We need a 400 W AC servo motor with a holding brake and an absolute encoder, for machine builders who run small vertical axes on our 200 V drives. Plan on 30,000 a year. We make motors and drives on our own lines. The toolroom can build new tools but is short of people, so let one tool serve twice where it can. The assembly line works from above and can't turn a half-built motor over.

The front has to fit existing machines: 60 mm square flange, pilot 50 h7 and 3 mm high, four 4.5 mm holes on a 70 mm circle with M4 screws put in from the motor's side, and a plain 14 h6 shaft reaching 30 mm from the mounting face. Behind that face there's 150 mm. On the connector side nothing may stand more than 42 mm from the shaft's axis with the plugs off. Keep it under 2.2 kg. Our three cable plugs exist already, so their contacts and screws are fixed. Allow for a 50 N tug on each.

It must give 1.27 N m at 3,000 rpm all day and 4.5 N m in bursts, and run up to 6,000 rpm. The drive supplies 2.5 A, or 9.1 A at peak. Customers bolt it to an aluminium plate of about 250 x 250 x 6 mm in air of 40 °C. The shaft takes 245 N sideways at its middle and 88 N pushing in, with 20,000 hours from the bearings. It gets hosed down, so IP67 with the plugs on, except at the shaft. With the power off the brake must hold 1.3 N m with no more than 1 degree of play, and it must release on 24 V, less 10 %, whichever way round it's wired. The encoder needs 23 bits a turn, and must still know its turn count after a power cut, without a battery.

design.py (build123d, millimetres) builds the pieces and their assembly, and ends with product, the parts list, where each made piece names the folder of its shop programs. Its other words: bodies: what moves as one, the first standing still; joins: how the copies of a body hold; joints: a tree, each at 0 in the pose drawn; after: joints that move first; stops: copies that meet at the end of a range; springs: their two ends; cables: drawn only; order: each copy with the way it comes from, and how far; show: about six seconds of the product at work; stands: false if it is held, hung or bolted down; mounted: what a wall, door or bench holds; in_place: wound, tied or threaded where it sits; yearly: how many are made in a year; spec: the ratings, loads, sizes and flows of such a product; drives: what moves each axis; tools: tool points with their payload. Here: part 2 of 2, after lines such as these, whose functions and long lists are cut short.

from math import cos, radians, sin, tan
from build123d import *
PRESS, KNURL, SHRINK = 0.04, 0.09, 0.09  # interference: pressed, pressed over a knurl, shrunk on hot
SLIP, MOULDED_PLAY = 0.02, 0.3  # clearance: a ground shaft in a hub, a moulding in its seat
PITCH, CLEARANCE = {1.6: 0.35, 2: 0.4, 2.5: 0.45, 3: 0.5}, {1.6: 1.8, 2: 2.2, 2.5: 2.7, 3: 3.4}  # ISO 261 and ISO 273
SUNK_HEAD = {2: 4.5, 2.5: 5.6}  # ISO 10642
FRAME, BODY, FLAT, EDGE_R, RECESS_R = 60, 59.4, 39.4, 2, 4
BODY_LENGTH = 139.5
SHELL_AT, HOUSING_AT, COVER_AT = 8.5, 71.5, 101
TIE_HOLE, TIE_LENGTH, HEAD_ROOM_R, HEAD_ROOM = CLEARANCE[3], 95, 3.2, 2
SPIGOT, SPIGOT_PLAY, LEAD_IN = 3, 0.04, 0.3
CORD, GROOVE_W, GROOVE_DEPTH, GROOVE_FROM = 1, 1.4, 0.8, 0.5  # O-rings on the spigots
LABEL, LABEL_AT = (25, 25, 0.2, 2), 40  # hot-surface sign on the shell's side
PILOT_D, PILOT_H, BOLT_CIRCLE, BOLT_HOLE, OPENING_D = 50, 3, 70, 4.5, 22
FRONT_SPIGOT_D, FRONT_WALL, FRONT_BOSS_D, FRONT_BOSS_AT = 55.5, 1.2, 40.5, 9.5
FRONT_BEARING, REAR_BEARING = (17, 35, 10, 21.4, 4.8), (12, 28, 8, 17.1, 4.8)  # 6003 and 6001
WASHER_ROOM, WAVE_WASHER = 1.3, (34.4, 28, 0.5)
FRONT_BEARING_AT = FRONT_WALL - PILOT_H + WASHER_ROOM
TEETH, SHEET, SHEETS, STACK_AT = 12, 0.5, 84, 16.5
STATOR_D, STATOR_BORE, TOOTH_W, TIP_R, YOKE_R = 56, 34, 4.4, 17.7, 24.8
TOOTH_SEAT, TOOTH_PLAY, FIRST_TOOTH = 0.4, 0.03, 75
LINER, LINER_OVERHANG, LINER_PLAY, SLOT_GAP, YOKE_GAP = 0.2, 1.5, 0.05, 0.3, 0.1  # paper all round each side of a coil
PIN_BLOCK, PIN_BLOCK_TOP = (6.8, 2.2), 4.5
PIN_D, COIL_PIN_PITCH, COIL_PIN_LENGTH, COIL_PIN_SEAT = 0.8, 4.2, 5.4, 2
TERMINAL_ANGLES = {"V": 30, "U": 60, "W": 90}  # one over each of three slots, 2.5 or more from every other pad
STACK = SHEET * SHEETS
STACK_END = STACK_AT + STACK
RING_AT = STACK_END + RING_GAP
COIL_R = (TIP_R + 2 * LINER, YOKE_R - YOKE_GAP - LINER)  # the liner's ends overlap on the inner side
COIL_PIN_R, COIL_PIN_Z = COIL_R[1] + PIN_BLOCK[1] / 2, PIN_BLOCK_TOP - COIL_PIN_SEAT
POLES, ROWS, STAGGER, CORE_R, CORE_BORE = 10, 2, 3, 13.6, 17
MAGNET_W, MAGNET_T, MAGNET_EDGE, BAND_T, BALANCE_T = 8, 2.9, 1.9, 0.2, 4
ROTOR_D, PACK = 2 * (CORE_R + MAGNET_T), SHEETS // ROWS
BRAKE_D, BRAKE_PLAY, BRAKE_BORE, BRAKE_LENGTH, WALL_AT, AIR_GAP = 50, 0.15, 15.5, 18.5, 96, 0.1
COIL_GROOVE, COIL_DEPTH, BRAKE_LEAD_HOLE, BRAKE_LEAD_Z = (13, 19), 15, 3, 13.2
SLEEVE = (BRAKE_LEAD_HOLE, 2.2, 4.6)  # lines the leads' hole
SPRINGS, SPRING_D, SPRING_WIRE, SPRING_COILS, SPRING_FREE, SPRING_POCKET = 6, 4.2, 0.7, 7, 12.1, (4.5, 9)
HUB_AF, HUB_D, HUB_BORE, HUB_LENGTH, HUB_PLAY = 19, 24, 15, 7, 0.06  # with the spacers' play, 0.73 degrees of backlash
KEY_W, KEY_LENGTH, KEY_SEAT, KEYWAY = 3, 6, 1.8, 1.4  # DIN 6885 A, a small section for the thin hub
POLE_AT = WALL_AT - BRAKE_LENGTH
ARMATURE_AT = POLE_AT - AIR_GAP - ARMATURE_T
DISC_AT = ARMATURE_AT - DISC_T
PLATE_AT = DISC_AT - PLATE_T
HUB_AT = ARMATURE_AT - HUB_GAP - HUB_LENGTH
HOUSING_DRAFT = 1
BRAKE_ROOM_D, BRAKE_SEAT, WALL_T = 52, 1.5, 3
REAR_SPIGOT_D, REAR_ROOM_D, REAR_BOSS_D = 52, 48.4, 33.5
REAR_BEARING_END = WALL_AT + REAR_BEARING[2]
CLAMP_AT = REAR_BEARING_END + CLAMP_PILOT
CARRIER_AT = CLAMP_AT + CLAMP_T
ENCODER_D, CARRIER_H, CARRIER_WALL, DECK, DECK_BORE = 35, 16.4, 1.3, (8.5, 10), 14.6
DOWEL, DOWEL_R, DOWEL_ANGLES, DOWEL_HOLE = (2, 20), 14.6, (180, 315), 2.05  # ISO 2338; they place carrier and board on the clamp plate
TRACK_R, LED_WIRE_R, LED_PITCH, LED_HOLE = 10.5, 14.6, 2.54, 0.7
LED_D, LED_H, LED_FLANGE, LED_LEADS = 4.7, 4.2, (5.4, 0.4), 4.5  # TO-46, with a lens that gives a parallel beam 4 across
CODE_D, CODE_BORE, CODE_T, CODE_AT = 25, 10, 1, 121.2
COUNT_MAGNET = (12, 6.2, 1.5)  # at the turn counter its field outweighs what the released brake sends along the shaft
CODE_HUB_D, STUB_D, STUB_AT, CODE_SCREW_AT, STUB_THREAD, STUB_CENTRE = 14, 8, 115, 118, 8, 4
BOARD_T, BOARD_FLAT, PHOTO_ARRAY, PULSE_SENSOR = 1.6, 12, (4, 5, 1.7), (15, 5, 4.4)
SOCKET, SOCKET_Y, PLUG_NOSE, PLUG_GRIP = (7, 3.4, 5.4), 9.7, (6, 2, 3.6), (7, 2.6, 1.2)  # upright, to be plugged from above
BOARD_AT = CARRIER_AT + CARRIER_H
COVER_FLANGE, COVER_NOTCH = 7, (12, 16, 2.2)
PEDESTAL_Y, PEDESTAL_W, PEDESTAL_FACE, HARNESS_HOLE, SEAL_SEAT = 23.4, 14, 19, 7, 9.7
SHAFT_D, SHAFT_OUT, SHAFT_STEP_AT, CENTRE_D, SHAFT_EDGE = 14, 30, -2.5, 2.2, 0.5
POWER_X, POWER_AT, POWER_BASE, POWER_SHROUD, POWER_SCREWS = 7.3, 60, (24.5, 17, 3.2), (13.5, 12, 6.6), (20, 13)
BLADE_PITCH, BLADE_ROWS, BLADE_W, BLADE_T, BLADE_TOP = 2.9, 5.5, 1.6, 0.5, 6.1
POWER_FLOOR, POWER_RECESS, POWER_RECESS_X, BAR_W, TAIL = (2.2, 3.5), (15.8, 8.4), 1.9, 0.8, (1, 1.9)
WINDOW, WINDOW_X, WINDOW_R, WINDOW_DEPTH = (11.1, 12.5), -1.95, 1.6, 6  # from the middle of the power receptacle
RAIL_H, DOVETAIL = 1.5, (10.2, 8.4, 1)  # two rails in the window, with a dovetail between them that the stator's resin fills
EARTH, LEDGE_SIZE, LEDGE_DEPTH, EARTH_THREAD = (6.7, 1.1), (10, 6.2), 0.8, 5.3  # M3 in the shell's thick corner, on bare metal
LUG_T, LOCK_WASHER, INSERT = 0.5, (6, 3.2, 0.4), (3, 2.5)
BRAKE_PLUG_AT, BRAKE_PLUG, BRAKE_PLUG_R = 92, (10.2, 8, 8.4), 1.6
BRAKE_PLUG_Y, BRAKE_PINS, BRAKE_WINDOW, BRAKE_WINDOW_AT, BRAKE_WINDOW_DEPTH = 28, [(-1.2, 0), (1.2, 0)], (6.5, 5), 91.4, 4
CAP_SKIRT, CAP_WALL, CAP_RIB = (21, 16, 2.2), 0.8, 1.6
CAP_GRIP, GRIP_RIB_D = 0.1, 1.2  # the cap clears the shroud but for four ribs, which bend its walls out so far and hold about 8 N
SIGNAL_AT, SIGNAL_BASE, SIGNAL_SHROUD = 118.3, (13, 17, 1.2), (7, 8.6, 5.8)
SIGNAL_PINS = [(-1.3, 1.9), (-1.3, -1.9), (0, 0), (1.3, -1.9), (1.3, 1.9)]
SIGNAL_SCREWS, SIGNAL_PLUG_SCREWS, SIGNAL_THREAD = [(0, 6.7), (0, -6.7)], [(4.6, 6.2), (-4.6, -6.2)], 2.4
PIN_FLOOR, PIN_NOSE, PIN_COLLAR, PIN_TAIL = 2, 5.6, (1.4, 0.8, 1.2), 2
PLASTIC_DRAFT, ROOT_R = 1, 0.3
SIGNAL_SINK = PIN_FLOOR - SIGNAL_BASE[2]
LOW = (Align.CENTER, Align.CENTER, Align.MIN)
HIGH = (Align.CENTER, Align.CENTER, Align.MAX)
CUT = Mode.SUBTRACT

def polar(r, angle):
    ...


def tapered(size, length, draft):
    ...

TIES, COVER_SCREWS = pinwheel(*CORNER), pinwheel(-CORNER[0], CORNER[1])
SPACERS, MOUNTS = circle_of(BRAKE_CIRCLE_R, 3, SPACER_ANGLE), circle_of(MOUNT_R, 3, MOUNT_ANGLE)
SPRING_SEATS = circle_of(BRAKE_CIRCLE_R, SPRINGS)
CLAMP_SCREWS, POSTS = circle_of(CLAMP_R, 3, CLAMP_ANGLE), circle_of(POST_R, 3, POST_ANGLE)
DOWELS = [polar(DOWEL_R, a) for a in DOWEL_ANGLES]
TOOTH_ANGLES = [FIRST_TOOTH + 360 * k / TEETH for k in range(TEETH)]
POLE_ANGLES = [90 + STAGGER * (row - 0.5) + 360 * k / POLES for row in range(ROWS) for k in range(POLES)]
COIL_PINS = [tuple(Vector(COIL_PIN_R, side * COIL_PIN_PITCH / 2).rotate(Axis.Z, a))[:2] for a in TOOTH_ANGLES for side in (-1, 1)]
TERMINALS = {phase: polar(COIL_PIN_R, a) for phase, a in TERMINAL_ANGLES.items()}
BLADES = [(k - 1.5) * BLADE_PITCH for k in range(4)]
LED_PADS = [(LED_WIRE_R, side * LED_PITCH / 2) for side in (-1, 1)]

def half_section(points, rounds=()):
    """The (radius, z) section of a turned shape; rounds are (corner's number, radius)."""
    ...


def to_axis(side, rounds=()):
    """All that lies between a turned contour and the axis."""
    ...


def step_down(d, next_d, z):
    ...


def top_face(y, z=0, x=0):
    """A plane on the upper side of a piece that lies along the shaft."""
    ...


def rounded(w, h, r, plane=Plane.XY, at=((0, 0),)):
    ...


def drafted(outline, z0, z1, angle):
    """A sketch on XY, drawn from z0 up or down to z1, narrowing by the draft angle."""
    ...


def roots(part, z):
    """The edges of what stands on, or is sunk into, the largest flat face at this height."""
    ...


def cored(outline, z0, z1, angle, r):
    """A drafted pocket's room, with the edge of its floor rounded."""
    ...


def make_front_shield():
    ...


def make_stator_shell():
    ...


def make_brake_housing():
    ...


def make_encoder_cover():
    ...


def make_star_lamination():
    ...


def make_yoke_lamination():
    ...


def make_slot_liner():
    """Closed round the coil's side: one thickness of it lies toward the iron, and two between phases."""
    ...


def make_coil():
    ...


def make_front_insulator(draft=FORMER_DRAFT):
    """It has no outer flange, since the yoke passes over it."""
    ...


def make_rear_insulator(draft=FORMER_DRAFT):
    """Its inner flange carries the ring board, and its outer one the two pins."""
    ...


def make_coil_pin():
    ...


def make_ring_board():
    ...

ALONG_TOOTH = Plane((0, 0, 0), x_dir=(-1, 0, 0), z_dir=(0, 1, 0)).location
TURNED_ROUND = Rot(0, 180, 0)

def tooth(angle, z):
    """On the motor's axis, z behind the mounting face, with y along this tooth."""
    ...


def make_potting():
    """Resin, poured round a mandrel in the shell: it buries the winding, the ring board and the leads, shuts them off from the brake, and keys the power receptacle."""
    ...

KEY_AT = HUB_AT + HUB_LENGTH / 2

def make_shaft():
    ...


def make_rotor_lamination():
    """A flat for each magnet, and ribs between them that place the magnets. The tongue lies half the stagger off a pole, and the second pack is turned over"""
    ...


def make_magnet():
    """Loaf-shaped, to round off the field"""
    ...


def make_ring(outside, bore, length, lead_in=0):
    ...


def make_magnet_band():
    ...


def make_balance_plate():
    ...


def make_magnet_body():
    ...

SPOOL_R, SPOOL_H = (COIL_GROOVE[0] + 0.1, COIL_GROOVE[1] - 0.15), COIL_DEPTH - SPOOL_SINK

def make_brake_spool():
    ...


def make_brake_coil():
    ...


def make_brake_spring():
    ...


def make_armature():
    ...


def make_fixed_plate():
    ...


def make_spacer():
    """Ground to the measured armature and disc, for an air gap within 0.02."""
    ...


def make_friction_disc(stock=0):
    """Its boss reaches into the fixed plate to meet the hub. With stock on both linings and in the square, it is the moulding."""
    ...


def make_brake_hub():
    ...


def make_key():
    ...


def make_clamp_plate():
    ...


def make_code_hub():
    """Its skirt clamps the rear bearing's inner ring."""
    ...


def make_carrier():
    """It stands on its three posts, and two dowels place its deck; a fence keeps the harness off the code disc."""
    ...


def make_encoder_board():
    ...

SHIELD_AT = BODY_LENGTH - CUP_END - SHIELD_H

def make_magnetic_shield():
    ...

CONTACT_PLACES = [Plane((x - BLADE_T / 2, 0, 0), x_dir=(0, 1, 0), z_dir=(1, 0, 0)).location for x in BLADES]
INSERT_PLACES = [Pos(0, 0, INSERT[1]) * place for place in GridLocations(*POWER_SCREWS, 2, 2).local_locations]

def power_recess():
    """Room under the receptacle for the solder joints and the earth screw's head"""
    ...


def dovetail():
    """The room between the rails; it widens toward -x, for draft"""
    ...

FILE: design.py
def make_power_receptacle():
    (w, length, base), (shroud_w, shroud_l, top), floor = POWER_BASE, POWER_SHROUD, POWER_FLOOR[1]
    row = shroud_l / 2 - 1.95
    with BuildSketch() as cells:
        for y in (-BLADE_ROWS / 2, BLADE_ROWS / 2):
            with Locations((0, y)):
                RectangleRounded(shroud_w - 1.8, row, 0.4)
                with Locations((-BLADE_PITCH, row / 2), (BLADE_PITCH, row / 2)):  # keyways for the plug
                    Rectangle(1.2, 0.7)
        with Locations((0, -BLADE_ROWS / 2 - row / 2)):
            Rectangle(1.2, 0.7)
    with BuildPart() as receptacle:
        extrude(rounded(w, length, 1.5), base, taper=PLASTIC_DRAFT)
        fillet(receptacle.edges().group_by(Axis.Z)[-1], 0.4)
        extrude(rounded(shroud_w, shroud_l, 0.9, Plane.XY.offset(base)), top - base, taper=PLASTIC_DRAFT)
        fillet(roots(receptacle, base), ROOT_R)
        add(drafted(cells.sketch, top, floor, PLASTIC_DRAFT), mode=CUT)
        add(drafted(rounded(*(size - MOULDED_PLAY for size in WINDOW), WINDOW_R, at=[(WINDOW_X, 0)]), 0, -RAIL_H, PLASTIC_DRAFT))
        add(dovetail(), mode=CUT)
        add(power_recess(), mode=CUT)
        with Locations(*CONTACT_PLACES):
            add(make_power_contact(), mode=CUT)
        with GridLocations(*POWER_SCREWS, 2, 2):
            Cylinder(INSERT[0] / 2, INSERT[1], align=LOW, mode=CUT)
            Cylinder(2.3 / 2, base, align=LOW, mode=CUT)
    return receptacle.part


def make_power_contact():
    """A fork of two blades, flat as it is stamped; x runs along the motor and y up. Its bar lies in the floor that is moulded round it, and its solder tail away from the earth screw."""
    with BuildPart() as contact:
        with BuildSketch() as fork:
            with Locations((0, POWER_FLOOR[0])):
                Rectangle(BLADE_ROWS + BLADE_W, BAR_W, align=(Align.CENTER, Align.MIN))
                with GridLocations(BLADE_ROWS, 0, 2, 1):
                    Rectangle(BLADE_W, BLADE_TOP - POWER_FLOOR[0], align=(Align.CENTER, Align.MIN))
            fillet(fork.vertices().group_by(Axis.Y)[-1], 0.6)
            with Locations((-BLADE_ROWS / 2, POWER_FLOOR[0])):
                Rectangle(*TAIL, align=(Align.CENTER, Align.MAX))
        extrude(amount=BLADE_T)
    return contact.part


# From the tail to the point; the collar anchors the pin in the floor that is moulded round it
PIN_SIDE = [(PIN_D / 2, -PIN_TAIL), *step_down(PIN_D, PIN_COLLAR[0], PIN_COLLAR[1]), *step_down(PIN_COLLAR[0], PIN_D, PIN_COLLAR[2]), (PIN_D / 2, PIN_NOSE - 0.4), (PIN_D / 3, PIN_NOSE)]


def make_contact_pin():
    with BuildPart() as pin:
        revolve(to_axis(PIN_SIDE), Axis.Z)
    return pin.part


def make_brake_receptacle():
    w, length, top = BRAKE_PLUG
    with BuildPart() as receptacle:
        add(drafted(rounded(w, length, BRAKE_PLUG_R), 0, top, 0.5))
        add(cored(rounded(w - 2.2, length - 2.2, 0.6), top, PIN_FLOOR, PLASTIC_DRAFT, ROOT_R), mode=CUT)
        with Locations((0, length / 2 - 1.4, PIN_FLOOR)):  # key for the plug
            Cone(0.7, 0.6, top - PIN_FLOOR - 1, align=LOW)
        with Locations(*BRAKE_PINS):
            add(make_contact_pin(), mode=CUT)
    return receptacle.part


CAP_Y = BODY / 2 - (BRAKE_PLUG_AT - CAP_SKIRT[1] / 2 - HOUSING_AT) * tan(radians(HOUSING_DRAFT))


def make_shipping_cap():
    (w, length, skirt), roof = CAP_SKIRT, BRAKE_PLUG_Y + BRAKE_PLUG[2] - CAP_Y
    shroud = [tapered(size, CAP_Y - BRAKE_PLUG_Y, 0.5) for size in BRAKE_PLUG[:2]]
    room = [size + MOULDED_PLAY for size in shroud]
    tower = [size + 2 * CAP_WALL for size in room]
    # a rib's crest follows the shroud's draft, and its foot is a cone that leads the shroud in
    rib_r, (x, y) = GRIP_RIB_D / 2, (size / 2 - CAP_GRIP + GRIP_RIB_D / 2 for size in shroud)
    rib = to_axis([(rib_r / 3, skirt - CAP_WALL), (rib_r, skirt + 1), (rib_r + 0.04, roof)])
    with BuildPart() as cap:
        extrude(rounded(w, length, 4.5), skirt, taper=12)
        fillet(cap.edges().group_by(Axis.Z)[-1], 0.9)
        add(drafted(rounded(*tower, BRAKE_PLUG_R + CAP_WALL), 0, roof + CAP_WALL, 0.5))
        fillet(cap.edges().group_by(Axis.Z)[-1], 0.7)
        extrude(rounded(CAP_RIB, 1.2, 0.3, Plane.XY.offset(skirt), [(0, -tower[1] / 2 + 0.2)]), roof - skirt, taper=PLASTIC_DRAFT)
        add(cored(rounded(w - 2 * CAP_WALL, length - 2 * CAP_WALL, 4.5 - CAP_WALL), 0, skirt - CAP_WALL, 12, ROOT_R), mode=CUT)
        add(drafted(rounded(*room, BRAKE_PLUG_R), 0, roof, 0.5), mode=CUT)
        grip = revolve(rib, Axis.Z, mode=Mode.PRIVATE)
        with Locations((x, 0), (-x, 0), (0, y), (0, -y)):
            add(grip)
    return cap.part


SIGNAL_PIN_PLACES = [Pos(x, y, -SIGNAL_SINK) for x, y in SIGNAL_PINS]


def make_encoder_receptacle():
    (w, length, base), (shroud_w, shroud_l, top) = SIGNAL_BASE, SIGNAL_SHROUD
    with BuildPart() as receptacle:
        extrude(rounded(w, length, 1.8), base, taper=PLASTIC_DRAFT)
        extrude(rounded(shroud_w, shroud_l, 0.6, Plane.XY.offset(base)), top - base, taper=0.5)
        fillet(roots(receptacle, base), ROOT_R)
        add(cored(rounded(shroud_w - 2.1, shroud_l - 1.8, 0.45), top, base, PLASTIC_DRAFT, ROOT_R), mode=CUT)
        Cylinder(HARNESS_HOLE / 2 - 0.1, SIGNAL_SINK + 0.2, align=HIGH)  # carries the O-ring
        with Locations((0, 0.95 - shroud_l / 2, base)):  # key for the plug
            Cone(0.6, 0.5, top - base - 1, align=LOW)
        with Locations(*SIGNAL_PIN_PLACES):
            add(make_contact_pin(), mode=CUT)
        for d, places in ((1.6, SIGNAL_SCREWS), (2, SIGNAL_PLUG_SCREWS)):
            with Locations(*places):
                Hole(CLEARANCE[d] / 2)
    return receptacle.part


# ---------------------------------------------------------------- bought parts


def make_inner_ring(bore, outside, width, shoulder, ball):
    with BuildPart() as ring:
        add(make_ring(shoulder, bore, width, 0.6 if bore > 12 else 0.3))
        with Locations((0, 0, width / 2)):
            Torus((bore + outside) / 4, ball / 2 + 0.03, mode=CUT)
    return ring.part


def make_outer_ring(bore, outside, width, shoulder, ball):
    """With both seals, and the ring that the balls sweep."""
    r, race, lip = outside / 2, (outside + bore - shoulder) / 2, shoulder / 2 + 0.05
    side = [(race, 0.9), (lip, 0.9), (lip, 0.3), (race, 0.3), (race, 0), (r - 0.3, 0), (r, 0.3)]
    with BuildPart() as ring:
        revolve(half_section([*side, *((x, width - z) for x, z in reversed(side))]), Axis.Z)
        with Locations((0, 0, width / 2)):
            Torus((bore + outside) / 4, ball / 2)
    return ring.part


def make_wave_washer():
    outside, bore, thickness = WAVE_WASHER
    swing = (WASHER_ROOM + 0.2 - thickness) / 2
    rims = [Edge.make_spline([(*polar(r, a), swing * (1 + cos(radians(3 * a))) - 0.1) for a in range(0, 360, 15)], periodic=True, parameters=list(range(25))) for r in (bore / 2, outside / 2)]
    with BuildPart() as washer:
        add(Solid.extrude(Face.make_surface_from_curves(*rims), (0, 0, thickness)))
    return washer.part


def make_o_ring(middle):
    with BuildPart() as ring:
        Torus(middle / 2, CORD / 2)
    return ring.part


def make_cap_screw(d, length):
    head, key = {1.6: (3, 1.5), 2: (3.8, 1.5), 2.5: (4.5, 2), 3: (5.5, 2.5)}[d]
    with BuildPart() as screw:
        revolve(half_section([(0, -length), (0.38 * d, -length), (d / 2, 0.12 * d - length), (d / 2, 0), (head / 2, 0), (head / 2, 0.9 * d), (head / 2 - 0.08 * d, d), (0, d)]), Axis.Z)
        with BuildSketch(Plane.XY.offset(d)):
            RegularPolygon(key / 2, 6, major_radius=False)
        extrude(amount=-0.55 * d, mode=CUT)
    return screw.part


def make_countersunk_screw(d, length):
    with BuildPart() as screw:
        revolve(to_axis([(0.4 * d, -length), (d / 2, 0.1 * d - length), (d / 2, (d - SUNK_HEAD[d]) / 2), (SUNK_HEAD[d] / 2, 0)]), Axis.Z)
        with BuildSketch():
            RegularPolygon({2: 1.3, 2.5: 1.5}[d] / 2, 6, major_radius=False)
        extrude(amount=-0.44 * d, mode=CUT)
    return screw.part


def make_button_screw(d, length):
    r, height = 0.94 * d, 0.56 * d
    with BuildPart() as screw:
        with BuildSketch(Plane.XZ):
            with BuildLine():
                rim = Polyline((0.4 * d, height), (0, height), (0, -length), (0.38 * d, -length), (d / 2, 0.12 * d - length), (d / 2, 0), (r, 0), (r, 0.2))
                RadiusArc(rim @ 0, rim @ 1, 1.1 * d)
            make_face()
        revolve(axis=Axis.Z)
        with BuildSketch(Plane.XY.offset(height)):
            RegularPolygon(0.3 * d, 6, major_radius=False)
        extrude(amount=-0.35 * d, mode=CUT)
    return screw.part


LUG_RING, LUG_BARREL, LUG_LENGTH = 5.5, (2, 3), 7
ON_LEDGE = Pos(*EARTH, -LEDGE_DEPTH)


def make_earth_lug():
    """Its barrel hangs in the window, away from the contacts."""
    d, length = LUG_BARREL
    with BuildPart() as lug:
        with BuildSketch():
            Circle(LUG_RING / 2)
            Rectangle(LUG_LENGTH - 1, d - 0.4, align=(Align.MAX, Align.CENTER))
            Circle(LOCK_WASHER[1] / 2, mode=CUT)
        extrude(amount=LUG_T)
        with Locations((length / 2 - LUG_LENGTH, 0, LUG_T - d / 2 + 0.1)):
            Cylinder(d / 2, length, rotation=(0, 90, 0))
    return lug.part


def earth_room():
    """All the room that lug, washer and screw take."""
    with BuildPart() as room:
        add(ON_LEDGE * make_earth_lug())
        with Locations(ON_LEDGE):
            Cylinder(LOCK_WASHER[0] / 2, LUG_T + LOCK_WASHER[2], align=LOW)
        add(ON_LEDGE * Pos(0, 0, LUG_T + LOCK_WASHER[2]) * make_button_screw(3, 6))
        with Locations(ON_LEDGE * Pos(0, 0, 2)):
            Cylinder(3 / 2, EARTH_THREAD + 2, align=HIGH)
    return room.part


def make_dowel():
    with BuildPart() as dowel:
        Cylinder(DOWEL[0] / 2, DOWEL[1], align=LOW)
        chamfer(dowel.edges().filter_by(GeomType.CIRCLE), 0.2)
    return dowel.part


def make_insert():
    with BuildPart() as insert:
        Cylinder(INSERT[0] / 2, INSERT[1], align=HIGH)
        Hole(2 / 2)
    return insert.part


def make_led():
    """z = 0 is the top of its flange."""
    flange_d, flange_t = LED_FLANGE
    with BuildPart() as led:
        revolve(to_axis([(flange_d / 2, -flange_t), *step_down(flange_d, LED_D, 0), *step_down(LED_D, LED_D - 0.6, LED_H - 1.2), (LED_D / 2 - 0.3, LED_H)], [(5, 1.1)]), Axis.Z)
        with GridLocations(0, LED_PITCH, 1, 2):
            Cylinder(0.45 / 2, LED_LEADS, align=HIGH)
    return led.part


def make_block(w, length, height, r=0.3):
    """A potted or moulded electronic part."""
    with BuildPart() as block:
        extrude(rounded(w, length, r), height)
    return block.part


SOCKET_MOUTH = (0, 0, SOCKET[2])


def make_board_socket():
    with BuildPart() as socket:
        Box(*SOCKET, align=LOW)
        with Locations(SOCKET_MOUTH):
            Box(*PLUG_NOSE, align=HIGH, mode=CUT)
    return socket.part


def make_harness_plug():
    with BuildPart() as plug:
        with Locations(SOCKET_MOUTH):
            Box(PLUG_NOSE[0] + PRESS, *PLUG_NOSE[1:], align=HIGH)
            Box(*PLUG_GRIP, align=LOW)
    return plug.part


# ---------------------------------------------------------------- places

AXIS_H = FRAME / 2
MOTOR = Plane((0, 0, AXIS_H), x_dir=(-1, 0, 0), z_dir=(0, 1, 0)).location
POWER = Pos(POWER_X, POWER_AT, AXIS_H + BODY / 2)
BRAKE_SOCKET = Pos(0, BRAKE_PLUG_AT, AXIS_H + BRAKE_PLUG_Y)
SIGNAL = Pos(0, SIGNAL_AT, AXIS_H + PEDESTAL_Y)
LEDGE = POWER * ON_LEDGE
LED_AT = CARRIER_AT + DECK[0]
WARNING = Plane((BODY / 2, LABEL_AT, AXIS_H), x_dir=(0, 1, 0), z_dir=(1, 0, 0)).location


def at(z, xy=(0, 0), turn=0):
    """A place z behind the mounting face; xy as seen from the rear."""
    return MOTOR * Pos(*xy, z) * Rot(0, 0, turn)


def on_tooth(angle, z=STACK_AT + STACK / 2):
    return MOTOR * tooth(angle, z)


def groove_middle(z, way):
    return at(z + way * (GROOVE_FROM + GROOVE_W / 2))


if __name__ == "__main__":
    star, yoke, rotor_sheet, magnet = make_star_lamination(), make_yoke_lamination(), make_rotor_lamination(), make_magnet()
    front_insulator, rear_insulator, liner = make_front_insulator(), make_rear_insulator(), make_slot_liner()
    coil, coil_pin, balance_plate, dowel = make_coil(), make_coil_pin(), make_balance_plate(), make_dowel()
    spring, spacer, contact, pin, insert = make_brake_spring(), make_spacer(), make_power_contact(), make_contact_pin(), make_insert()
    sheets = [STACK_AT + k * SHEET for k in range(SHEETS)]
    assembly = Compound(children=[
        at(0) * make_front_shield(),  # Front shield-1
        at(SHELL_AT) * make_stator_shell(),  # Stator shell-1
        at(HOUSING_AT) * make_brake_housing(),  # Brake housing-1
        at(COVER_AT) * make_encoder_cover(),  # Encoder cover-1
        groove_middle(SHELL_AT, 1) * make_o_ring(FRONT_SPIGOT_D - GROOVE_DEPTH),  # Front O-ring-1
        groove_middle(HOUSING_AT, -1) * make_o_ring(STATOR_D - GROOVE_DEPTH),  # Housing O-ring-1
        groove_middle(COVER_AT, 1) * make_o_ring(REAR_SPIGOT_D - GROOVE_DEPTH),  # Cover O-ring-1
        *[at(COVER_AT - HEAD_ROOM, xy) * make_cap_screw(3, TIE_LENGTH) for xy in TIES],  # Tie screw
        *[at(COVER_AT + COVER_FLANGE, xy) * make_button_screw(2.5, 12) for xy in COVER_SCREWS],  # Cover screw
        *[at(z, turn=FIRST_TOOTH) * star for z in sheets],  # Star lamination
        *[at(z, turn=FIRST_TOOTH) * yoke for z in sheets],  # Yoke lamination
        *[on_tooth(a, STACK_AT) * TURNED_ROUND * front_insulator for a in TOOTH_ANGLES],  # Front insulator
        *[on_tooth(a, STACK_END) * rear_insulator for a in TOOTH_ANGLES],  # Rear insulator
        *[on_tooth(a) * side * liner for a in TOOTH_ANGLES for side in (Location(), TURNED_ROUND)],  # Slot liner
        *[on_tooth(a) * ALONG_TOOTH * coil for a in TOOTH_ANGLES],  # Coil
        *[at(STACK_END + COIL_PIN_Z, xy) * coil_pin for xy in COIL_PINS],  # Coil pin
        at(RING_AT) * make_ring_board(),  # Ring board-1
        at(0) * make_potting(),  # Stator potting-1
        at(0) * make_shaft(),  # Shaft-1
        *[(at(z) if k < PACK else at(z + SHEET) * TURNED_ROUND) * rotor_sheet for k, z in enumerate(sheets)],  # Rotor lamination
        *[at(STACK_AT + k // POLES * STACK / ROWS, turn=a) * Pos(CORE_R, 0, 0) * magnet for k, a in enumerate(POLE_ANGLES)],  # Magnet
        at(STACK_AT) * make_magnet_band(),  # Magnet band-1
        *[at(z) * balance_plate for z in (STACK_AT - BALANCE_T, STACK_END)],  # Balance plate
        at(FRONT_BEARING_AT - WASHER_ROOM) * make_wave_washer(),  # Wave washer-1
        at(FRONT_BEARING_AT) * make_inner_ring(*FRONT_BEARING),  # Front bearing inner ring-1
        at(FRONT_BEARING_AT) * make_outer_ring(*FRONT_BEARING),  # Front bearing outer ring-1
        at(WALL_AT) * make_inner_ring(*REAR_BEARING),  # Rear bearing inner ring-1
        at(WALL_AT) * make_outer_ring(*REAR_BEARING),  # Rear bearing outer ring-1
        at(CLAMP_AT) * make_clamp_plate(),  # Clamp plate-1
        *[at(CARRIER_AT, xy) * make_countersunk_screw(2, 6) for xy in CLAMP_SCREWS],  # Clamp screw
        at(POLE_AT) * make_magnet_body(),  # Magnet body-1
        at(POLE_AT + COIL_DEPTH - SPOOL_H, turn=90) * make_brake_spool(),  # Brake spool-1
        at(POLE_AT + COIL_DEPTH - SPOOL_H) * make_brake_coil(),  # Brake coil-1
        at(POLE_AT) * top_face(COIL_GROOVE[1], BRAKE_LEAD_Z).location * make_ring(*SLEEVE),  # Lead sleeve-1
        *[at(POLE_AT - AIR_GAP, xy) * spring for xy in SPRING_SEATS],  # Brake spring
        at(ARMATURE_AT) * make_armature(),  # Armature-1
        at(DISC_AT) * make_friction_disc(),  # Friction disc-1
        at(PLATE_AT) * make_fixed_plate(),  # Fixed plate-1
        *[at(DISC_AT, xy) * spacer for xy in SPACERS],  # Spacer
        *[at(PLATE_AT, xy) * TURNED_ROUND * make_countersunk_screw(2.5, 12) for xy in SPACERS],  # Plate screw
        *[at(WALL_AT + WALL_T, xy) * make_cap_screw(2.5, 8) for xy in MOUNTS],  # Brake screw
        at(HUB_AT) * make_brake_hub(),  # Brake hub-1
        at(KEY_AT, (0, HUB_BORE / 2 - KEY_SEAT)) * make_key(),  # Key-1
        *[at(CLAMP_AT + LEAD_IN, xy) * dowel for xy in DOWELS],  # Dowel
        at(CARRIER_AT) * make_carrier(),  # Encoder carrier-1
        at(LED_AT, (TRACK_R, 0)) * make_led(),  # Encoder LED-1
        at(REAR_BEARING_END) * make_code_hub(),  # Code hub-1
        at(CODE_AT) * make_ring(CODE_D, CODE_BORE, CODE_T),  # Code disc-1
        at(CODE_AT + CODE_T) * make_ring(*COUNT_MAGNET),  # Count magnet-1
        at(CODE_SCREW_AT) * make_cap_screw(3, 10),  # Hub screw-1
        at(BOARD_AT) * make_encoder_board(),  # Encoder board-1
        at(BOARD_AT, (TRACK_R, 0)) * TURNED_ROUND * make_block(*PHOTO_ARRAY),  # Photodiode array-1
        at(BOARD_AT + BOARD_T) * make_block(*PULSE_SENSOR, 1),  # Pulse wire sensor-1
        at(BOARD_AT + BOARD_T, (0, SOCKET_Y)) * make_board_socket(),  # Board socket-1
        at(BOARD_AT + BOARD_T, (0, SOCKET_Y)) * make_harness_plug(),  # Harness plug-1
        *[at(BOARD_AT + BOARD_T, xy) * make_cap_screw(2, 20) for xy in POSTS],  # Encoder screw
        at(SHIELD_AT) * make_magnetic_shield(),  # Magnetic shield-1
        POWER * make_power_receptacle(),  # Power receptacle-1
        *[POWER * place * contact for place in CONTACT_PLACES],  # Power contact
        *[POWER * place * insert for place in INSERT_PLACES],  # Insert
        LEDGE * make_earth_lug(),  # Earth lug-1
        LEDGE * Pos(0, 0, LUG_T) * make_ring(*LOCK_WASHER),  # Toothed lock washer-1
        LEDGE * Pos(0, 0, LUG_T + LOCK_WASHER[2]) * make_button_screw(3, 6),  # Earth screw-1
        WARNING * make_block(*LABEL),  # Warning label-1

        BRAKE_SOCKET * make_brake_receptacle(),  # Brake receptacle-1
        *[BRAKE_SOCKET * Pos(x, y, 0) * pin for x, y in BRAKE_PINS],  # Contact pin
        Pos(0, BRAKE_PLUG_AT, AXIS_H + CAP_Y) * make_shipping_cap(),  # Shipping cap-1
        SIGNAL * Pos(0, 0, -GROOVE_DEPTH / 2) * make_o_ring(HARNESS_HOLE + CORD),  # Receptacle O-ring-1
        SIGNAL * make_encoder_receptacle(),  # Encoder receptacle-1
        *[SIGNAL * place * pin for place in SIGNAL_PIN_PLACES],  # Contact pin
        *[SIGNAL * Pos(x, y, SIGNAL_BASE[2]) * make_cap_screw(1.6, 3) for x, y in SIGNAL_SCREWS],  # Receptacle screw
    ])


def copies(piece, count, first=1):
    return [f"{piece}-{k}" for k in range(first, first + count)]


def world(place, point=(0, 0, 0)):
    return [round(v, 3) for v in (place * Pos(*point)).position]


def lead(d, colour, *way):
    """A wire through (point, direction) pairs."""
    return {"d": d, "finish": colour, "through": [["frame", list(point), list(direction)] for point, direction in way]}


def put(names, side, travel=40):
    return {"put": [names] if isinstance(names, str) else names, "from": side, "travel": travel}


def made(folder, material, finish, **more):
    return {"folder": folder, "material": material, "finish": finish, **more}


def bought(name, material, finish, grams, **more):
    return {"bought": name, "material": material, "finish": finish, "grams": grams, **more}


LEFT, RIGHT, FRONT, REAR, UP, DOWN = [-1, 0, 0], [1, 0, 0], [0, -1, 0], [0, 1, 0], [0, 0, 1], [0, 0, -1]
STARS, YOKES, CORE = copies("Star lamination", SHEETS), copies("Yoke lamination", SHEETS), copies("Rotor lamination", SHEETS)
PACKS, MAGNETS, COILS = (CORE[:PACK], CORE[PACK:]), copies("Magnet", ROWS * POLES), copies("Coil", TEETH)
FRONT_ENDS, REAR_ENDS, LINERS = copies("Front insulator", TEETH), copies("Rear insulator", TEETH), copies("Slot liner", 2 * TEETH)
PINS, CONTACTS, SIGNAL_CONTACTS = copies("Coil pin", 2 * TEETH), copies("Power contact", 4), copies("Contact pin", len(SIGNAL_PINS), 3)
INSERTS = copies("Insert", len(INSERT_PLACES))
LOCKED = [("Tie screw", 4, "Front shield-1"), ("Plate screw", 3, "Magnet body-1"), ("Brake screw", 3, "Magnet body-1"), ("Clamp screw", 3, "Brake housing-1"),
          ("Hub screw", 1, "Shaft-1"), ("Encoder screw", 3, "Clamp plate-1"), ("Cover screw", 4, "Brake housing-1"), ("Receptacle screw", 2, "Encoder cover-1")]
PHASE_COLOURS = {"U": "red plastic", "V": "white plastic", "W": "blue plastic"}
HARNESS_COLOURS = ["red plastic", "black plastic", "grey plastic", "blue plastic", "white plastic"]


def coil_ends():
    for angle in TOOTH_ANGLES:
        for side in (-1, 1):
            x, z = side * COIL_PIN_PITCH / 2, PIN_BLOCK_TOP + 0.5
            a, b = (world(on_tooth(angle, STACK_END), (x, r, z)) for r in (COIL_R[1] - 0.3, COIL_PIN_R - PIN_D / 2))
            way = [q - p for p, q in zip(a, b)]
            yield lead(0.5, "copper", (a, way), (b, way))


def round_the_stator(angle):
    """The way round the motor's axis toward smaller angles."""
    return outward(angle - 90)


def power_leads():
    tail_y, tail_z, behind_core = -BLADE_ROWS / 2, POWER_FLOOR[0] - TAIL[1], STACK_END + LINER_OVERHANG / 2
    # V and U pass side by side under the pin blocks, W passes over one, and each lead turns up to the board over its own slot
    for x, (phase, angle), r in zip(BLADES, TERMINAL_ANGLES.items(), (27.3, 26.1, 27.4)):
        start, end = (world(POWER, (x, tail_y, tail_z)), (0, 1, -0.3)), (world(at(RING_AT, TERMINALS[phase])), REAR)
        dip = (world(POWER, (x - 0.8, behind_core - POWER_AT, -1.2)), (-0.9, 0.1, -1))
        under = [(behind_core, a) for a in (*range(90, angle + 6, -15), angle + 6)]
        way = [(world(at(z, polar(r, a))), round_the_stator(a)) for z, a in (under if angle < 90 else [(behind_core + 1.5, angle + 7)])]
        yield lead(1, PHASE_COLOURS[phase], start, dip, *way, end)
    # the earth lead rises in a loop between the rails, and passes over the others
    lug, (x, y), r, high = world(LEDGE, (-LUG_LENGTH, 0, LUG_T - LUG_BARREL[0] / 2)), (-3, 1.3), 2.2, POWER_FLOOR[0] - 0.8
    loop = [((x, y + r, -0.9), (-1, 0, 0.2)), ((x - r, y, 0.3), (0, -1, 0.3)), ((x, y - r, high), RIGHT), ((BLADES[3] - r, y - r, high), RIGHT), ((BLADES[3], tail_y + TAIL[0] / 2, high), (1, -2, 0))]
    yield lead(1, "#7fb02a plastic", (lug, (-1, 0.4, 0)), *((world(POWER, point), way) for point, way in loop))


def brake_leads():
    for side, (x, y) in zip((-1, 1), BRAKE_PINS):
        start, bend = (world(at(POLE_AT + BRAKE_LEAD_Z, (-side * 0.45, r))) for r in (SPOOL_R[1] - 0.2, COIL_GROOVE[1] + SLEEVE[2]))
        yield lead(0.8, "yellow plastic", (start, UP), (bend, UP), (world(BRAKE_SOCKET, (x - side * 0.2, y - 0.7, -0.8)), (side * 0.3, 0.7, 1)))


def encoder_leads():
    for k, ((x, y), colour) in enumerate(zip(SIGNAL_PINS, HARNESS_COLOURS)):
        # the harness arches over the board's edge and lies in an S, about 50 long in all, so that the cover comes off before it is unplugged
        plug, arch, bend = (k - 2, BOARD_AT + BOARD_T + SOCKET_MOUTH[2] + PLUG_GRIP[2], AXIS_H + SOCKET_Y), 2.25 + 0.26 * k, 2
        swing, pitch, first, height = 5.5, 3.4, plug[1] - 4.9, plug[2] + 2 * arch
        over = [((plug[0], plug[1] + arch, plug[2] + arch), UP), ((plug[0], plug[1], height), FRONT), ((plug[0], first + bend, height), FRONT)]
        loop = [((plug[0] - bend, 0), LEFT), ((-swing, 0), LEFT), ((-swing - pitch / 2, 0.5), FRONT), ((-swing, 1), RIGHT),
                ((swing, 1), RIGHT), ((swing + pitch / 2, 1.5), FRONT), ((swing, 2), LEFT)]
        yield lead(0.5, colour, (plug, REAR), *over, *(((across, first - row * pitch, height), way) for (across, row), way in loop),
                   (world(SIGNAL, (x, y, -SIGNAL_SINK - PIN_TAIL)), (0, -0.3, 1)))
    for (x, y), colour in zip(LED_PADS, HARNESS_COLOURS):
        turn = (x - TRACK_R) / 2
        yield lead(0.6, colour, (world(at(LED_AT - LED_LEADS, (TRACK_R, y))), FRONT), (world(at(LED_AT - LED_LEADS - turn, (x - turn, y))), LEFT),
                   (world(at(LED_AT - LED_LEADS, (x, y))), REAR), (world(at(BOARD_AT, (x, y))), REAR))


def outward(angle):
    x, y = polar(1, angle)
    return [-round(x, 4), 0, round(y, 4)]


def wound_coil(k):
    """Wound on a mandrel over its insulators, bonded by heat, and wrapped."""
    return {"group": f"wound coil {k + 1}", "steps": [
        {"put": PINS[2 * k:2 * k + 2]},
        put(REAR_ENDS[k], FRONT, 5),
        {"put": [COILS[k]], "in_place": "wound"},
        put(FRONT_ENDS[k], [-v for v in outward(TOOTH_ANGLES[k])], 10),
        {"put": LINERS[2 * k:2 * k + 2], "in_place": "wound"}]}


def stacked(name, sheets):
    return {"group": name, "steps": [{"put": sheets[:1]}, *(put(sheet, REAR, 2) for sheet in sheets[1:])]}


CAST, BLACK = "aluminium A380", "#1c1d1b plastic"
product = {
    "name": "AC servo motor 400 W with holding brake, 60 mm flange",
    "yearly": 30000,
    "pieces": {
        "Front shield": made("front_shield", CAST, "aluminium"),
        "Stator shell": made("stator_shell", "aluminium 6063-T6", "#232420 paint"),
        "Brake housing": made("brake_housing", CAST, "#a3a29a aluminium"),
        "Encoder cover": made("encoder_cover", CAST, "#232420 paint"),
        "Star lamination": made("star_lamination", "electrical steel M400-50A", "steel"),
        "Yoke lamination": made("yoke_lamination", "electrical steel M400-50A", "steel"),
        "Front insulator": made("front_insulator", "PPS-GF40", "#d9cfb4 plastic"),
        "Rear insulator": made("rear_insulator", "PPS-GF40", "#d9cfb4 plastic"),
        "Slot liner": bought(f"aramid slot insulation tape {STACK + 2 * LINER_OVERHANG:.0f} x {LINER}, class F, 8 kV, wound", "aramid paper", "#efe6cf plastic", 0.2),
        "Coil": bought("self-bonding enamelled copper wire 0.5 grade 2 class F, 52 turns, 0.5 ohm", "copper", "copper", 10),
        "Stator potting": bought("filled epoxy potting resin, class F, 1 W/m K, 20 kV/mm, poured", "epoxy", BLACK, 25),
        "Coil pin": made("coil_pin", "brass C260", "tin"),
        "Ring board": made("ring_board", "FR4", "green plastic"),
        "Shaft": made("shaft", "steel C45", "steel"),
        "Rotor lamination": made("rotor_lamination", "electrical steel M400-50A", "steel"),
        "Magnet": bought("NdFeB magnet N45SH, loaf 8 x 2.9 x 21", "neodymium", "nickel", 3.3),
        "Magnet band": bought("glass banding tape 0.08 in epoxy, wound", "glass fibre", "#c9b458 plastic", 1.6),
        "Balance plate": made("balance_plate", "brass C260", "brass"),
        "Wave washer": bought("wave washer for bearing preload 28 x 34.4 x 0.5, 80 N at 1.3", "spring steel", "blackened steel", 1.2, flexible=True),
        # both bearings are ordered as 2RZ C3 with polyurea grease for 150 C: sealed, and with clearance for their k5 seats and a warm shaft
        "Front bearing inner ring": {"bought": "BEARING 6003"},
        "Front bearing outer ring": {"bought": "BEARING 6003"},
        "Rear bearing inner ring": {"bought": "BEARING 6001"},
        "Rear bearing outer ring": {"bought": "BEARING 6001"},
        "Clamp plate": made("clamp_plate", "steel DC01", "zinc steel"),
        "Magnet body": made("magnet_body", "cold-heading steel C10C", "blackened steel"),  # also annealed after forging, for its flux
        "Brake spool": made("brake_spool", "PBT-GF30 V0", "#d9cfb4 plastic"),
        "Brake coil": bought("enamelled copper wire 0.19 class F, 1210 turns, 75 ohm, 24 V 7.7 W", "copper", "copper", 31),
        "Lead sleeve": bought("silicone sleeving 3 x 0.4, cut to length", "silicone", "white plastic", 0.03),
        "Brake spring": made("brake_spring", "spring steel", "steel"),
        "Armature": made("armature", "steel DC01", "steel"),
        "Friction disc": made("friction_disc", "bakelite", "#5a4630 plastic"),  # resin-bonded holding-brake lining with a static friction of 0.35 or more
        "Fixed plate": made("fixed_plate", "steel DC01", "steel"),
        "Spacer": made("spacer", "cold-heading steel C10C", "steel"),
        "Brake hub": made("brake_hub", "sintered steel", "steel"),
        "Key": bought("parallel key DIN 6885 A 3 x 3 x 6", "steel C45", "steel", 0.4),
        "Encoder carrier": made("encoder_carrier", "PPS-GF40", BLACK),
        "Encoder LED": bought("point-source infrared LED 850 nm with collimating lens, TO-46, 20 mA, to 125 C", "steel", "nickel", 0.3),
        "Dowel": {"bought": "ISO2338 2x20"},
        "Code hub": made("code_hub", "aluminium 6061-T6", "aluminium"),
        "Code disc": bought("glass code disc 25 x 10 x 1, chrome tracks, absolute, 512 lines", "glass", "clear", 1),
        "Count magnet": bought("NdFeB ring magnet N35SH 12 x 6.2 x 1.5, magnetised across", "neodymium", "nickel", 0.9),
        "Encoder board": made("encoder_board", "FR4", "green plastic"),
        "Photodiode array": bought("photodiode array with reticle, lamp control and interpolator, 23 bit, 3.3 V, to 125 C", "epoxy", BLACK, 0.1),
        "Pulse wire sensor": bought("Wiegand pulse wire sensor 15 x 5 x 4.4, to 125 C", "epoxy", BLACK, 0.8),
        "Board socket": bought("upright socket Molex Pico-Clasp 501331-0507, 5 pins, 1 A, to 105 C", "PA6", "white plastic", 0.1),
        "Harness plug": bought("plug Molex Pico-Clasp 501330-0500, 5 pins, 1 A, to 105 C", "PBT-GF30", "white plastic", 0.1),
        "Magnetic shield": made("magnetic_shield", "steel DC01", "zinc steel"),
        "Power receptacle": made("power_receptacle", "PBT-GF30 V0", BLACK),
        "Power contact": made("power_contact", "brass C260", "tin"),
        "Brake receptacle": made("brake_receptacle", "PBT-GF30 V0", BLACK),
        "Encoder receptacle": made("encoder_receptacle", "PBT-GF30 V0", BLACK),
        "Contact pin": made("contact_pin", "brass C260", "gold"),
        "Shipping cap": made("shipping_cap", "LDPE", "clear", flexible=True),
        "Front O-ring": {"bought": "ORING 53x1", "material": "rubber NBR"},
        "Housing O-ring": {"bought": "ORING 54x1", "material": "rubber NBR"},
        "Cover O-ring": {"bought": "ORING 50x1", "material": "rubber NBR"},
        "Receptacle O-ring": {"bought": "ORING 7x1", "material": "rubber NBR"},
        "Earth lug": bought("ring terminal M3, 0.5 mm2", "copper", "tin", 0.2),
        "Toothed lock washer": bought("toothed lock washer DIN 6798 A 3.2, drawn flat", "spring steel", "zinc steel", 0.06),
        "Insert": {"bought": "INSERT M2x2.5"},
        "Warning label": bought("hot-surface label ISO 7010 W017, printed steel foil 25 x 25 x 0.2, self-adhesive, to 150 C", "stainless steel 304", "#f2c200 paint", 1),
        "Tie screw": bought(f"socket head tie screw M3 x {TIE_LENGTH}, class 10.9", "steel", "blackened steel", 5.7,
                            threads=[{"male": True, "d": 3, "pitch": PITCH[3], "from": [0, 0, 18 - TIE_LENGTH], "to": [0, 0, -TIE_LENGTH]}]),
        "Cover screw": {"bought": "ISO7380 M2.5x12", "finish": "blackened steel"},
        "Brake screw": {"bought": "ISO4762 M2.5x8"},
        "Plate screw": {"bought": "ISO10642 M2.5x12"},
        "Clamp screw": {"bought": "ISO10642 M2x6"},
        "Hub screw": {"bought": "ISO4762 M3x10", "material": "stainless steel 304", "finish": "steel"},
        "Encoder screw": {"bought": "ISO4762 M2x20"},
        "Receptacle screw": {"bought": "ISO4762 M1.6x3", "finish": "blackened steel"},
        "Earth screw": {"bought": "ISO7380 M3x6", "finish": "zinc steel"},
    },
    "bodies": {
        "frame": ["Front shield-1"],
        "rotor": ["Shaft-1", *CORE, *MAGNETS, "Magnet band-1", *copies("Balance plate", 2), "Front bearing inner ring-1", "Rear bearing inner ring-1",
                  "Brake hub-1", "Key-1", "Code hub-1", "Code disc-1", "Count magnet-1", "Hub screw-1",
                  "Friction disc-1"],  # the disc turns with the hub, but floats along it by the air gap
        "armature": ["Armature-1"],
    },
    "joins": [
        # the sheets are bonded by their varnish; yoke and shell are not pressed but shrunk on at 150 C
        *[[a, b, "glue"] for stack in (STARS, YOKES, *PACKS) for a, b in zip(stack, stack[1:])],
        *[[star, yoke, "press"] for star, yoke in zip(STARS, YOKES)],
        *[[yoke, "Stator shell-1", "press"] for yoke in YOKES],
        *[[coil, end, "linked"] for ends in (FRONT_ENDS, REAR_ENDS) for coil, end in zip(COILS, ends)],
        *[[liner, COILS[k // 2], "glue"] for k, liner in enumerate(LINERS)],
        *[[REAR_ENDS[k // 2], pin, "overmould"] for k, pin in enumerate(PINS)],
        # the resin also soaks the coils, and locks the earth screw
        *[["Stator potting-1", part, "glue"] for part in ("Stator shell-1", STARS[-1], *COILS, *FRONT_ENDS, *REAR_ENDS, "Ring board-1", "Power receptacle-1", "Earth screw-1")],
        *[[pin, "Ring board-1", "solder"] for pin in PINS],
        *[[piece, "Shaft-1", "press"] for piece in (*CORE, *copies("Balance plate", 2), "Front bearing inner ring-1", "Rear bearing inner ring-1")],
        ["Brake hub-1", "Shaft-1", "glue"],  # retaining compound; the key carries the torque
        # one bed of epoxy holds each magnet to every sheet under it, as well as to its balance plate and the band
        *[[magnet, other, "glue"] for k, magnet in enumerate(MAGNETS) for other in (f"Balance plate-{k // POLES + 1}", "Magnet band-1")],
        *[[part, "Magnet body-1", "glue"] for part in ("Brake spool-1", "Lead sleeve-1")],  # by the coil's potting
        ["Brake coil-1", "Brake spool-1", "linked"],
        ["Code disc-1", "Code hub-1", "glue"],
        ["Count magnet-1", "Code hub-1", "glue"],
        ["Encoder LED-1", "Encoder carrier-1", "glue"],
        *[[dowel, "Clamp plate-1", "press"] for dowel in copies("Dowel", 2)],
        *[[dowel, "Encoder board-1", "glue"] for dowel in copies("Dowel", 2)],  # a drop of epoxy keeps the zero
        *[[part, "Encoder board-1", "solder"] for part in ("Photodiode array-1", "Pulse wire sensor-1", "Board socket-1")],
        ["Harness plug-1", "Board socket-1", "press"],  # a friction lock that unplugs by hand
        ["Magnetic shield-1", "Encoder cover-1", "glue"],
        ["Warning label-1", "Stator shell-1", "glue"],
        # epoxy seals the windows of these two receptacles; the dovetail in the potting carries the pull of the power cable
        ["Power receptacle-1", "Stator shell-1", "glue"],
        ["Brake receptacle-1", "Brake housing-1", "glue"],
        *[["Power receptacle-1", part, "overmould"] for part in (*CONTACTS, *INSERTS)],
        *[["Brake receptacle-1", pin, "overmould"] for pin in copies("Contact pin", 2)],
        *[["Encoder receptacle-1", pin, "overmould"] for pin in SIGNAL_CONTACTS],
        ["Shipping cap-1", "Brake receptacle-1", "press"],
        # threadlocker; the tie screws are tightened to 0.7 N m
        *[[screw, part, "glue"] for name, count, part in LOCKED for screw in copies(name, count)],
    ],
    "joints": [
        {"name": "shaft", "type": "hinge", "on": "frame", "moves": "rotor", "at": [0, 0, AXIS_H], "axis": FRONT, "after": {"brake": AIR_GAP}},
        {"name": "brake", "type": "slide", "on": "frame", "moves": "armature", "at": [0, ARMATURE_AT, AXIS_H], "axis": REAR, "range": [0, AIR_GAP]},
    ],
    "stops": [
        {"joint": "brake", "at": 0, "between": ["Armature-1", "Friction disc-1"]},
        {"joint": "brake", "at": AIR_GAP, "between": ["Armature-1", "Magnet body-1"]},
    ],
    "drives": [
        {"joint": "shaft", "by": ["Coil-1", "Magnet-1"], "rated": 1.27, "peak": 4.5, "speed": 36000, "brake": True},
    ],
    "tools": [{"on": "Shaft-1", "at": [0, -SHAFT_OUT, AXIS_H], "payload_kg": 25}],
    "springs": [{"copy": f"Brake spring-{k + 1}", "from": ["armature", world(at(POLE_AT - AIR_GAP, xy))], "to": ["frame", world(at(POLE_AT + SPRING_POCKET[1], xy))]}
                for k, xy in enumerate(SPRING_SEATS)],
    # Supplies, all from the servo drive, which also holds the fuse, the overload trip, the stop circuit, the brake relay and its suppressor:
    #   motor    3 x 200 V, 2.5 A, 9.1 A peak: power contacts 1 to 3, leads of 0.35 mm2, ring board, coil pins, 12 coils in star
    #   earth    power contact 4, lead, lug and earth screw in the shell
    #   brake    24 V, 0.32 A: two pins of the brake receptacle, two leads, brake coil
    #   encoder  5 V, 0.1 A, RS-485 pair and screen: five pins of the encoder receptacle, harness, encoder board
    #   LED      up to 14 mA, two leads
    # Motor and brake leads have 20 of slack for soldering, folded under their receptacles; they are drawn taut
    "cables": [*power_leads(), *coil_ends(), *brake_leads(), *encoder_leads()],
    "order": [
        stacked("star", STARS),
        stacked("yoke", YOKES),
        *[stacked(f"pack {k + 1}", pack) for k, pack in enumerate(PACKS)],
        *[wound_coil(k) for k in range(TEETH)],
        {"group": "wound core", "steps": [
            {"put": ["@star"]},
            *[put(f"@wound coil {k + 1}", outward(a), 12) for k, a in enumerate(TOOTH_ANGLES)],
            put("@yoke", FRONT, 55),
            put("Ring board-1", REAR, 10)]},
        {"group": "power connector", "steps": [{"put": [*CONTACTS, *INSERTS]}, put("Power receptacle-1", UP, 10)]},
        {"group": "stator", "steps": [
            {"put": ["Stator shell-1"]},
            put("@wound core", REAR, 65),
            put("Earth lug-1", UP, 10),
            put("Toothed lock washer-1", UP, 10),
            put("Earth screw-1", UP, 10),
            put("@power connector", UP, 10),
            {"put": ["Stator potting-1"], "in_place": "poured"},
            put("Warning label-1", RIGHT, 10)]},
        {"group": "rotor", "steps": [
            {"put": ["Shaft-1"]},
            put("Balance plate-1", REAR, 100),
            *[put(f"@pack {k + 1}", REAR, 100) for k in range(ROWS)],
            *[put(magnet, outward(a), 5) for magnet, a in zip(MAGNETS, POLE_ANGLES)],
            put("Balance plate-2", REAR, 55),
            {"put": ["Magnet band-1"], "in_place": "wound"},
            put("Key-1", UP, 10),
            put("Brake hub-1", REAR, 45),
            put(["Front bearing inner ring-1", "Front bearing outer ring-1"], FRONT, 45)]},
        {"group": "wound spool", "steps": [{"put": ["Brake spool-1"]}, {"put": ["Brake coil-1"], "in_place": "wound"}]},
        {"group": "brake", "steps": [
            {"put": ["Magnet body-1"]},
            put("@wound spool", FRONT, 15),
            put("Lead sleeve-1", UP, 10),
            put(copies("Brake spring", SPRINGS), FRONT, 15),
            put(copies("Spacer", 3), FRONT, 10),
            put("Armature-1", FRONT, 10),
            put("Friction disc-1", FRONT, 10),
            put("Fixed plate-1", FRONT, 10),
            put(copies("Plate screw", 3), FRONT, 15)]},
        {"group": "brake connector", "steps": [{"put": copies("Contact pin", 2)}, put("Brake receptacle-1", UP, 10)]},
        {"group": "rear shield", "steps": [
            {"put": ["Brake housing-1"]},
            put("@brake", FRONT, 30),
            put(copies("Brake screw", 3), REAR, 15),
            put("@brake connector", UP, 10),
            put("Housing O-ring-1", FRONT, 5),
            put("Cover O-ring-1", REAR, 5)]},
        {"group": "clamp", "steps": [{"put": ["Clamp plate-1"]}, put(copies("Dowel", 2), REAR, 5)]},
        {"group": "carrier", "steps": [{"put": ["Encoder carrier-1"]}, put("Encoder LED-1", FRONT, 15)]},
        {"group": "board", "steps": [{"put": ["Encoder board-1"]}, put("Photodiode array-1", FRONT, 5), put(["Pulse wire sensor-1", "Board socket-1"], REAR, 5)]},
        {"group": "encoder connector", "steps": [{"put": SIGNAL_CONTACTS}, put("Encoder receptacle-1", UP, 10), put("Receptacle O-ring-1", DOWN, 5)]},
        {"group": "cover", "steps": [
            {"put": ["Encoder cover-1"]},
            put("Magnetic shield-1", FRONT, 40),
            put("@encoder connector", UP, 10),
            put(copies("Receptacle screw", 2), UP, 10)]},
        {"put": ["Front shield-1"]},
        put("Front O-ring-1", REAR, 5),
        put("Wave washer-1", REAR, 15),
        put("@rotor", REAR, 45),
        put("@stator", REAR, 110),
        # the brake is on 24 V, so that its disc floats, and the shaft is turned until the hub finds the square
        put("@rear shield", REAR, 45),
        put(copies("Tie screw", 4), REAR, 100),
        # the shaft's tip stands through the nest on an anvil, which takes the 2 kN of this press fit past the front bearing; the sleeve bears on both rings
        put(["Rear bearing inner ring-1", "Rear bearing outer ring-1"], REAR, 20),
        put("@clamp", REAR, 15),
        put(copies("Clamp screw", 3), REAR, 15),
        put("@carrier", REAR, 25),
        put("Code hub-1", REAR, 20),
        put("Hub screw-1", REAR, 20),
        # while the shaft turns, the disc is centred by its tracks to 0.003 and its glue is cured; the final test stores what error is left
        put("Code disc-1", REAR, 10),
        put("Count magnet-1", REAR, 5),
        put("@board", REAR, 10),
        put(copies("Encoder screw", 3), REAR, 25),
        put("Harness plug-1", REAR, 10),
        put("@cover", REAR, 40),
        put(copies("Cover screw", 4), REAR, 45),
        # at packing, off the line
        put("Shipping cap-1", UP, 10),
    ],
    "show": [
        {"move": {"brake": AIR_GAP}, "seconds": 0.4},
        {"move": {"shaft": 90}, "seconds": 0.7},
        {"move": {"shaft": 180}, "seconds": 0.7},
        {"move": {"shaft": 1260}, "seconds": 2},
        {"move": {"shaft": 0}, "seconds": 2},
        {"move": {"brake": 0}, "seconds": 0.4},
    ],
    "stands": False,
    "mounted": ["Front shield-1"],
    "spec": {
        "size": [FRAME, BODY_LENGTH + SHAFT_OUT, None],
        "grams": 1900,
        "mates": [["Front shield-1", f"PCD {BOLT_CIRCLE}"]],
        "volts": 200,
        "watts": 400,
        "ip": 67,  # with the plugs fitted, and except at the shaft, which has no oil seal
        "loads": [
            {"on": "Shaft-1", "newtons": 245, "way": DOWN, "at": [0, -SHAFT_OUT / 2, AXIS_H]},
            {"on": "Shaft-1", "newtons": 88, "way": REAR, "at": [0, -SHAFT_OUT, AXIS_H]},
            {"joint": "shaft", "newton_metres": 4.5},
        ],
    },
}
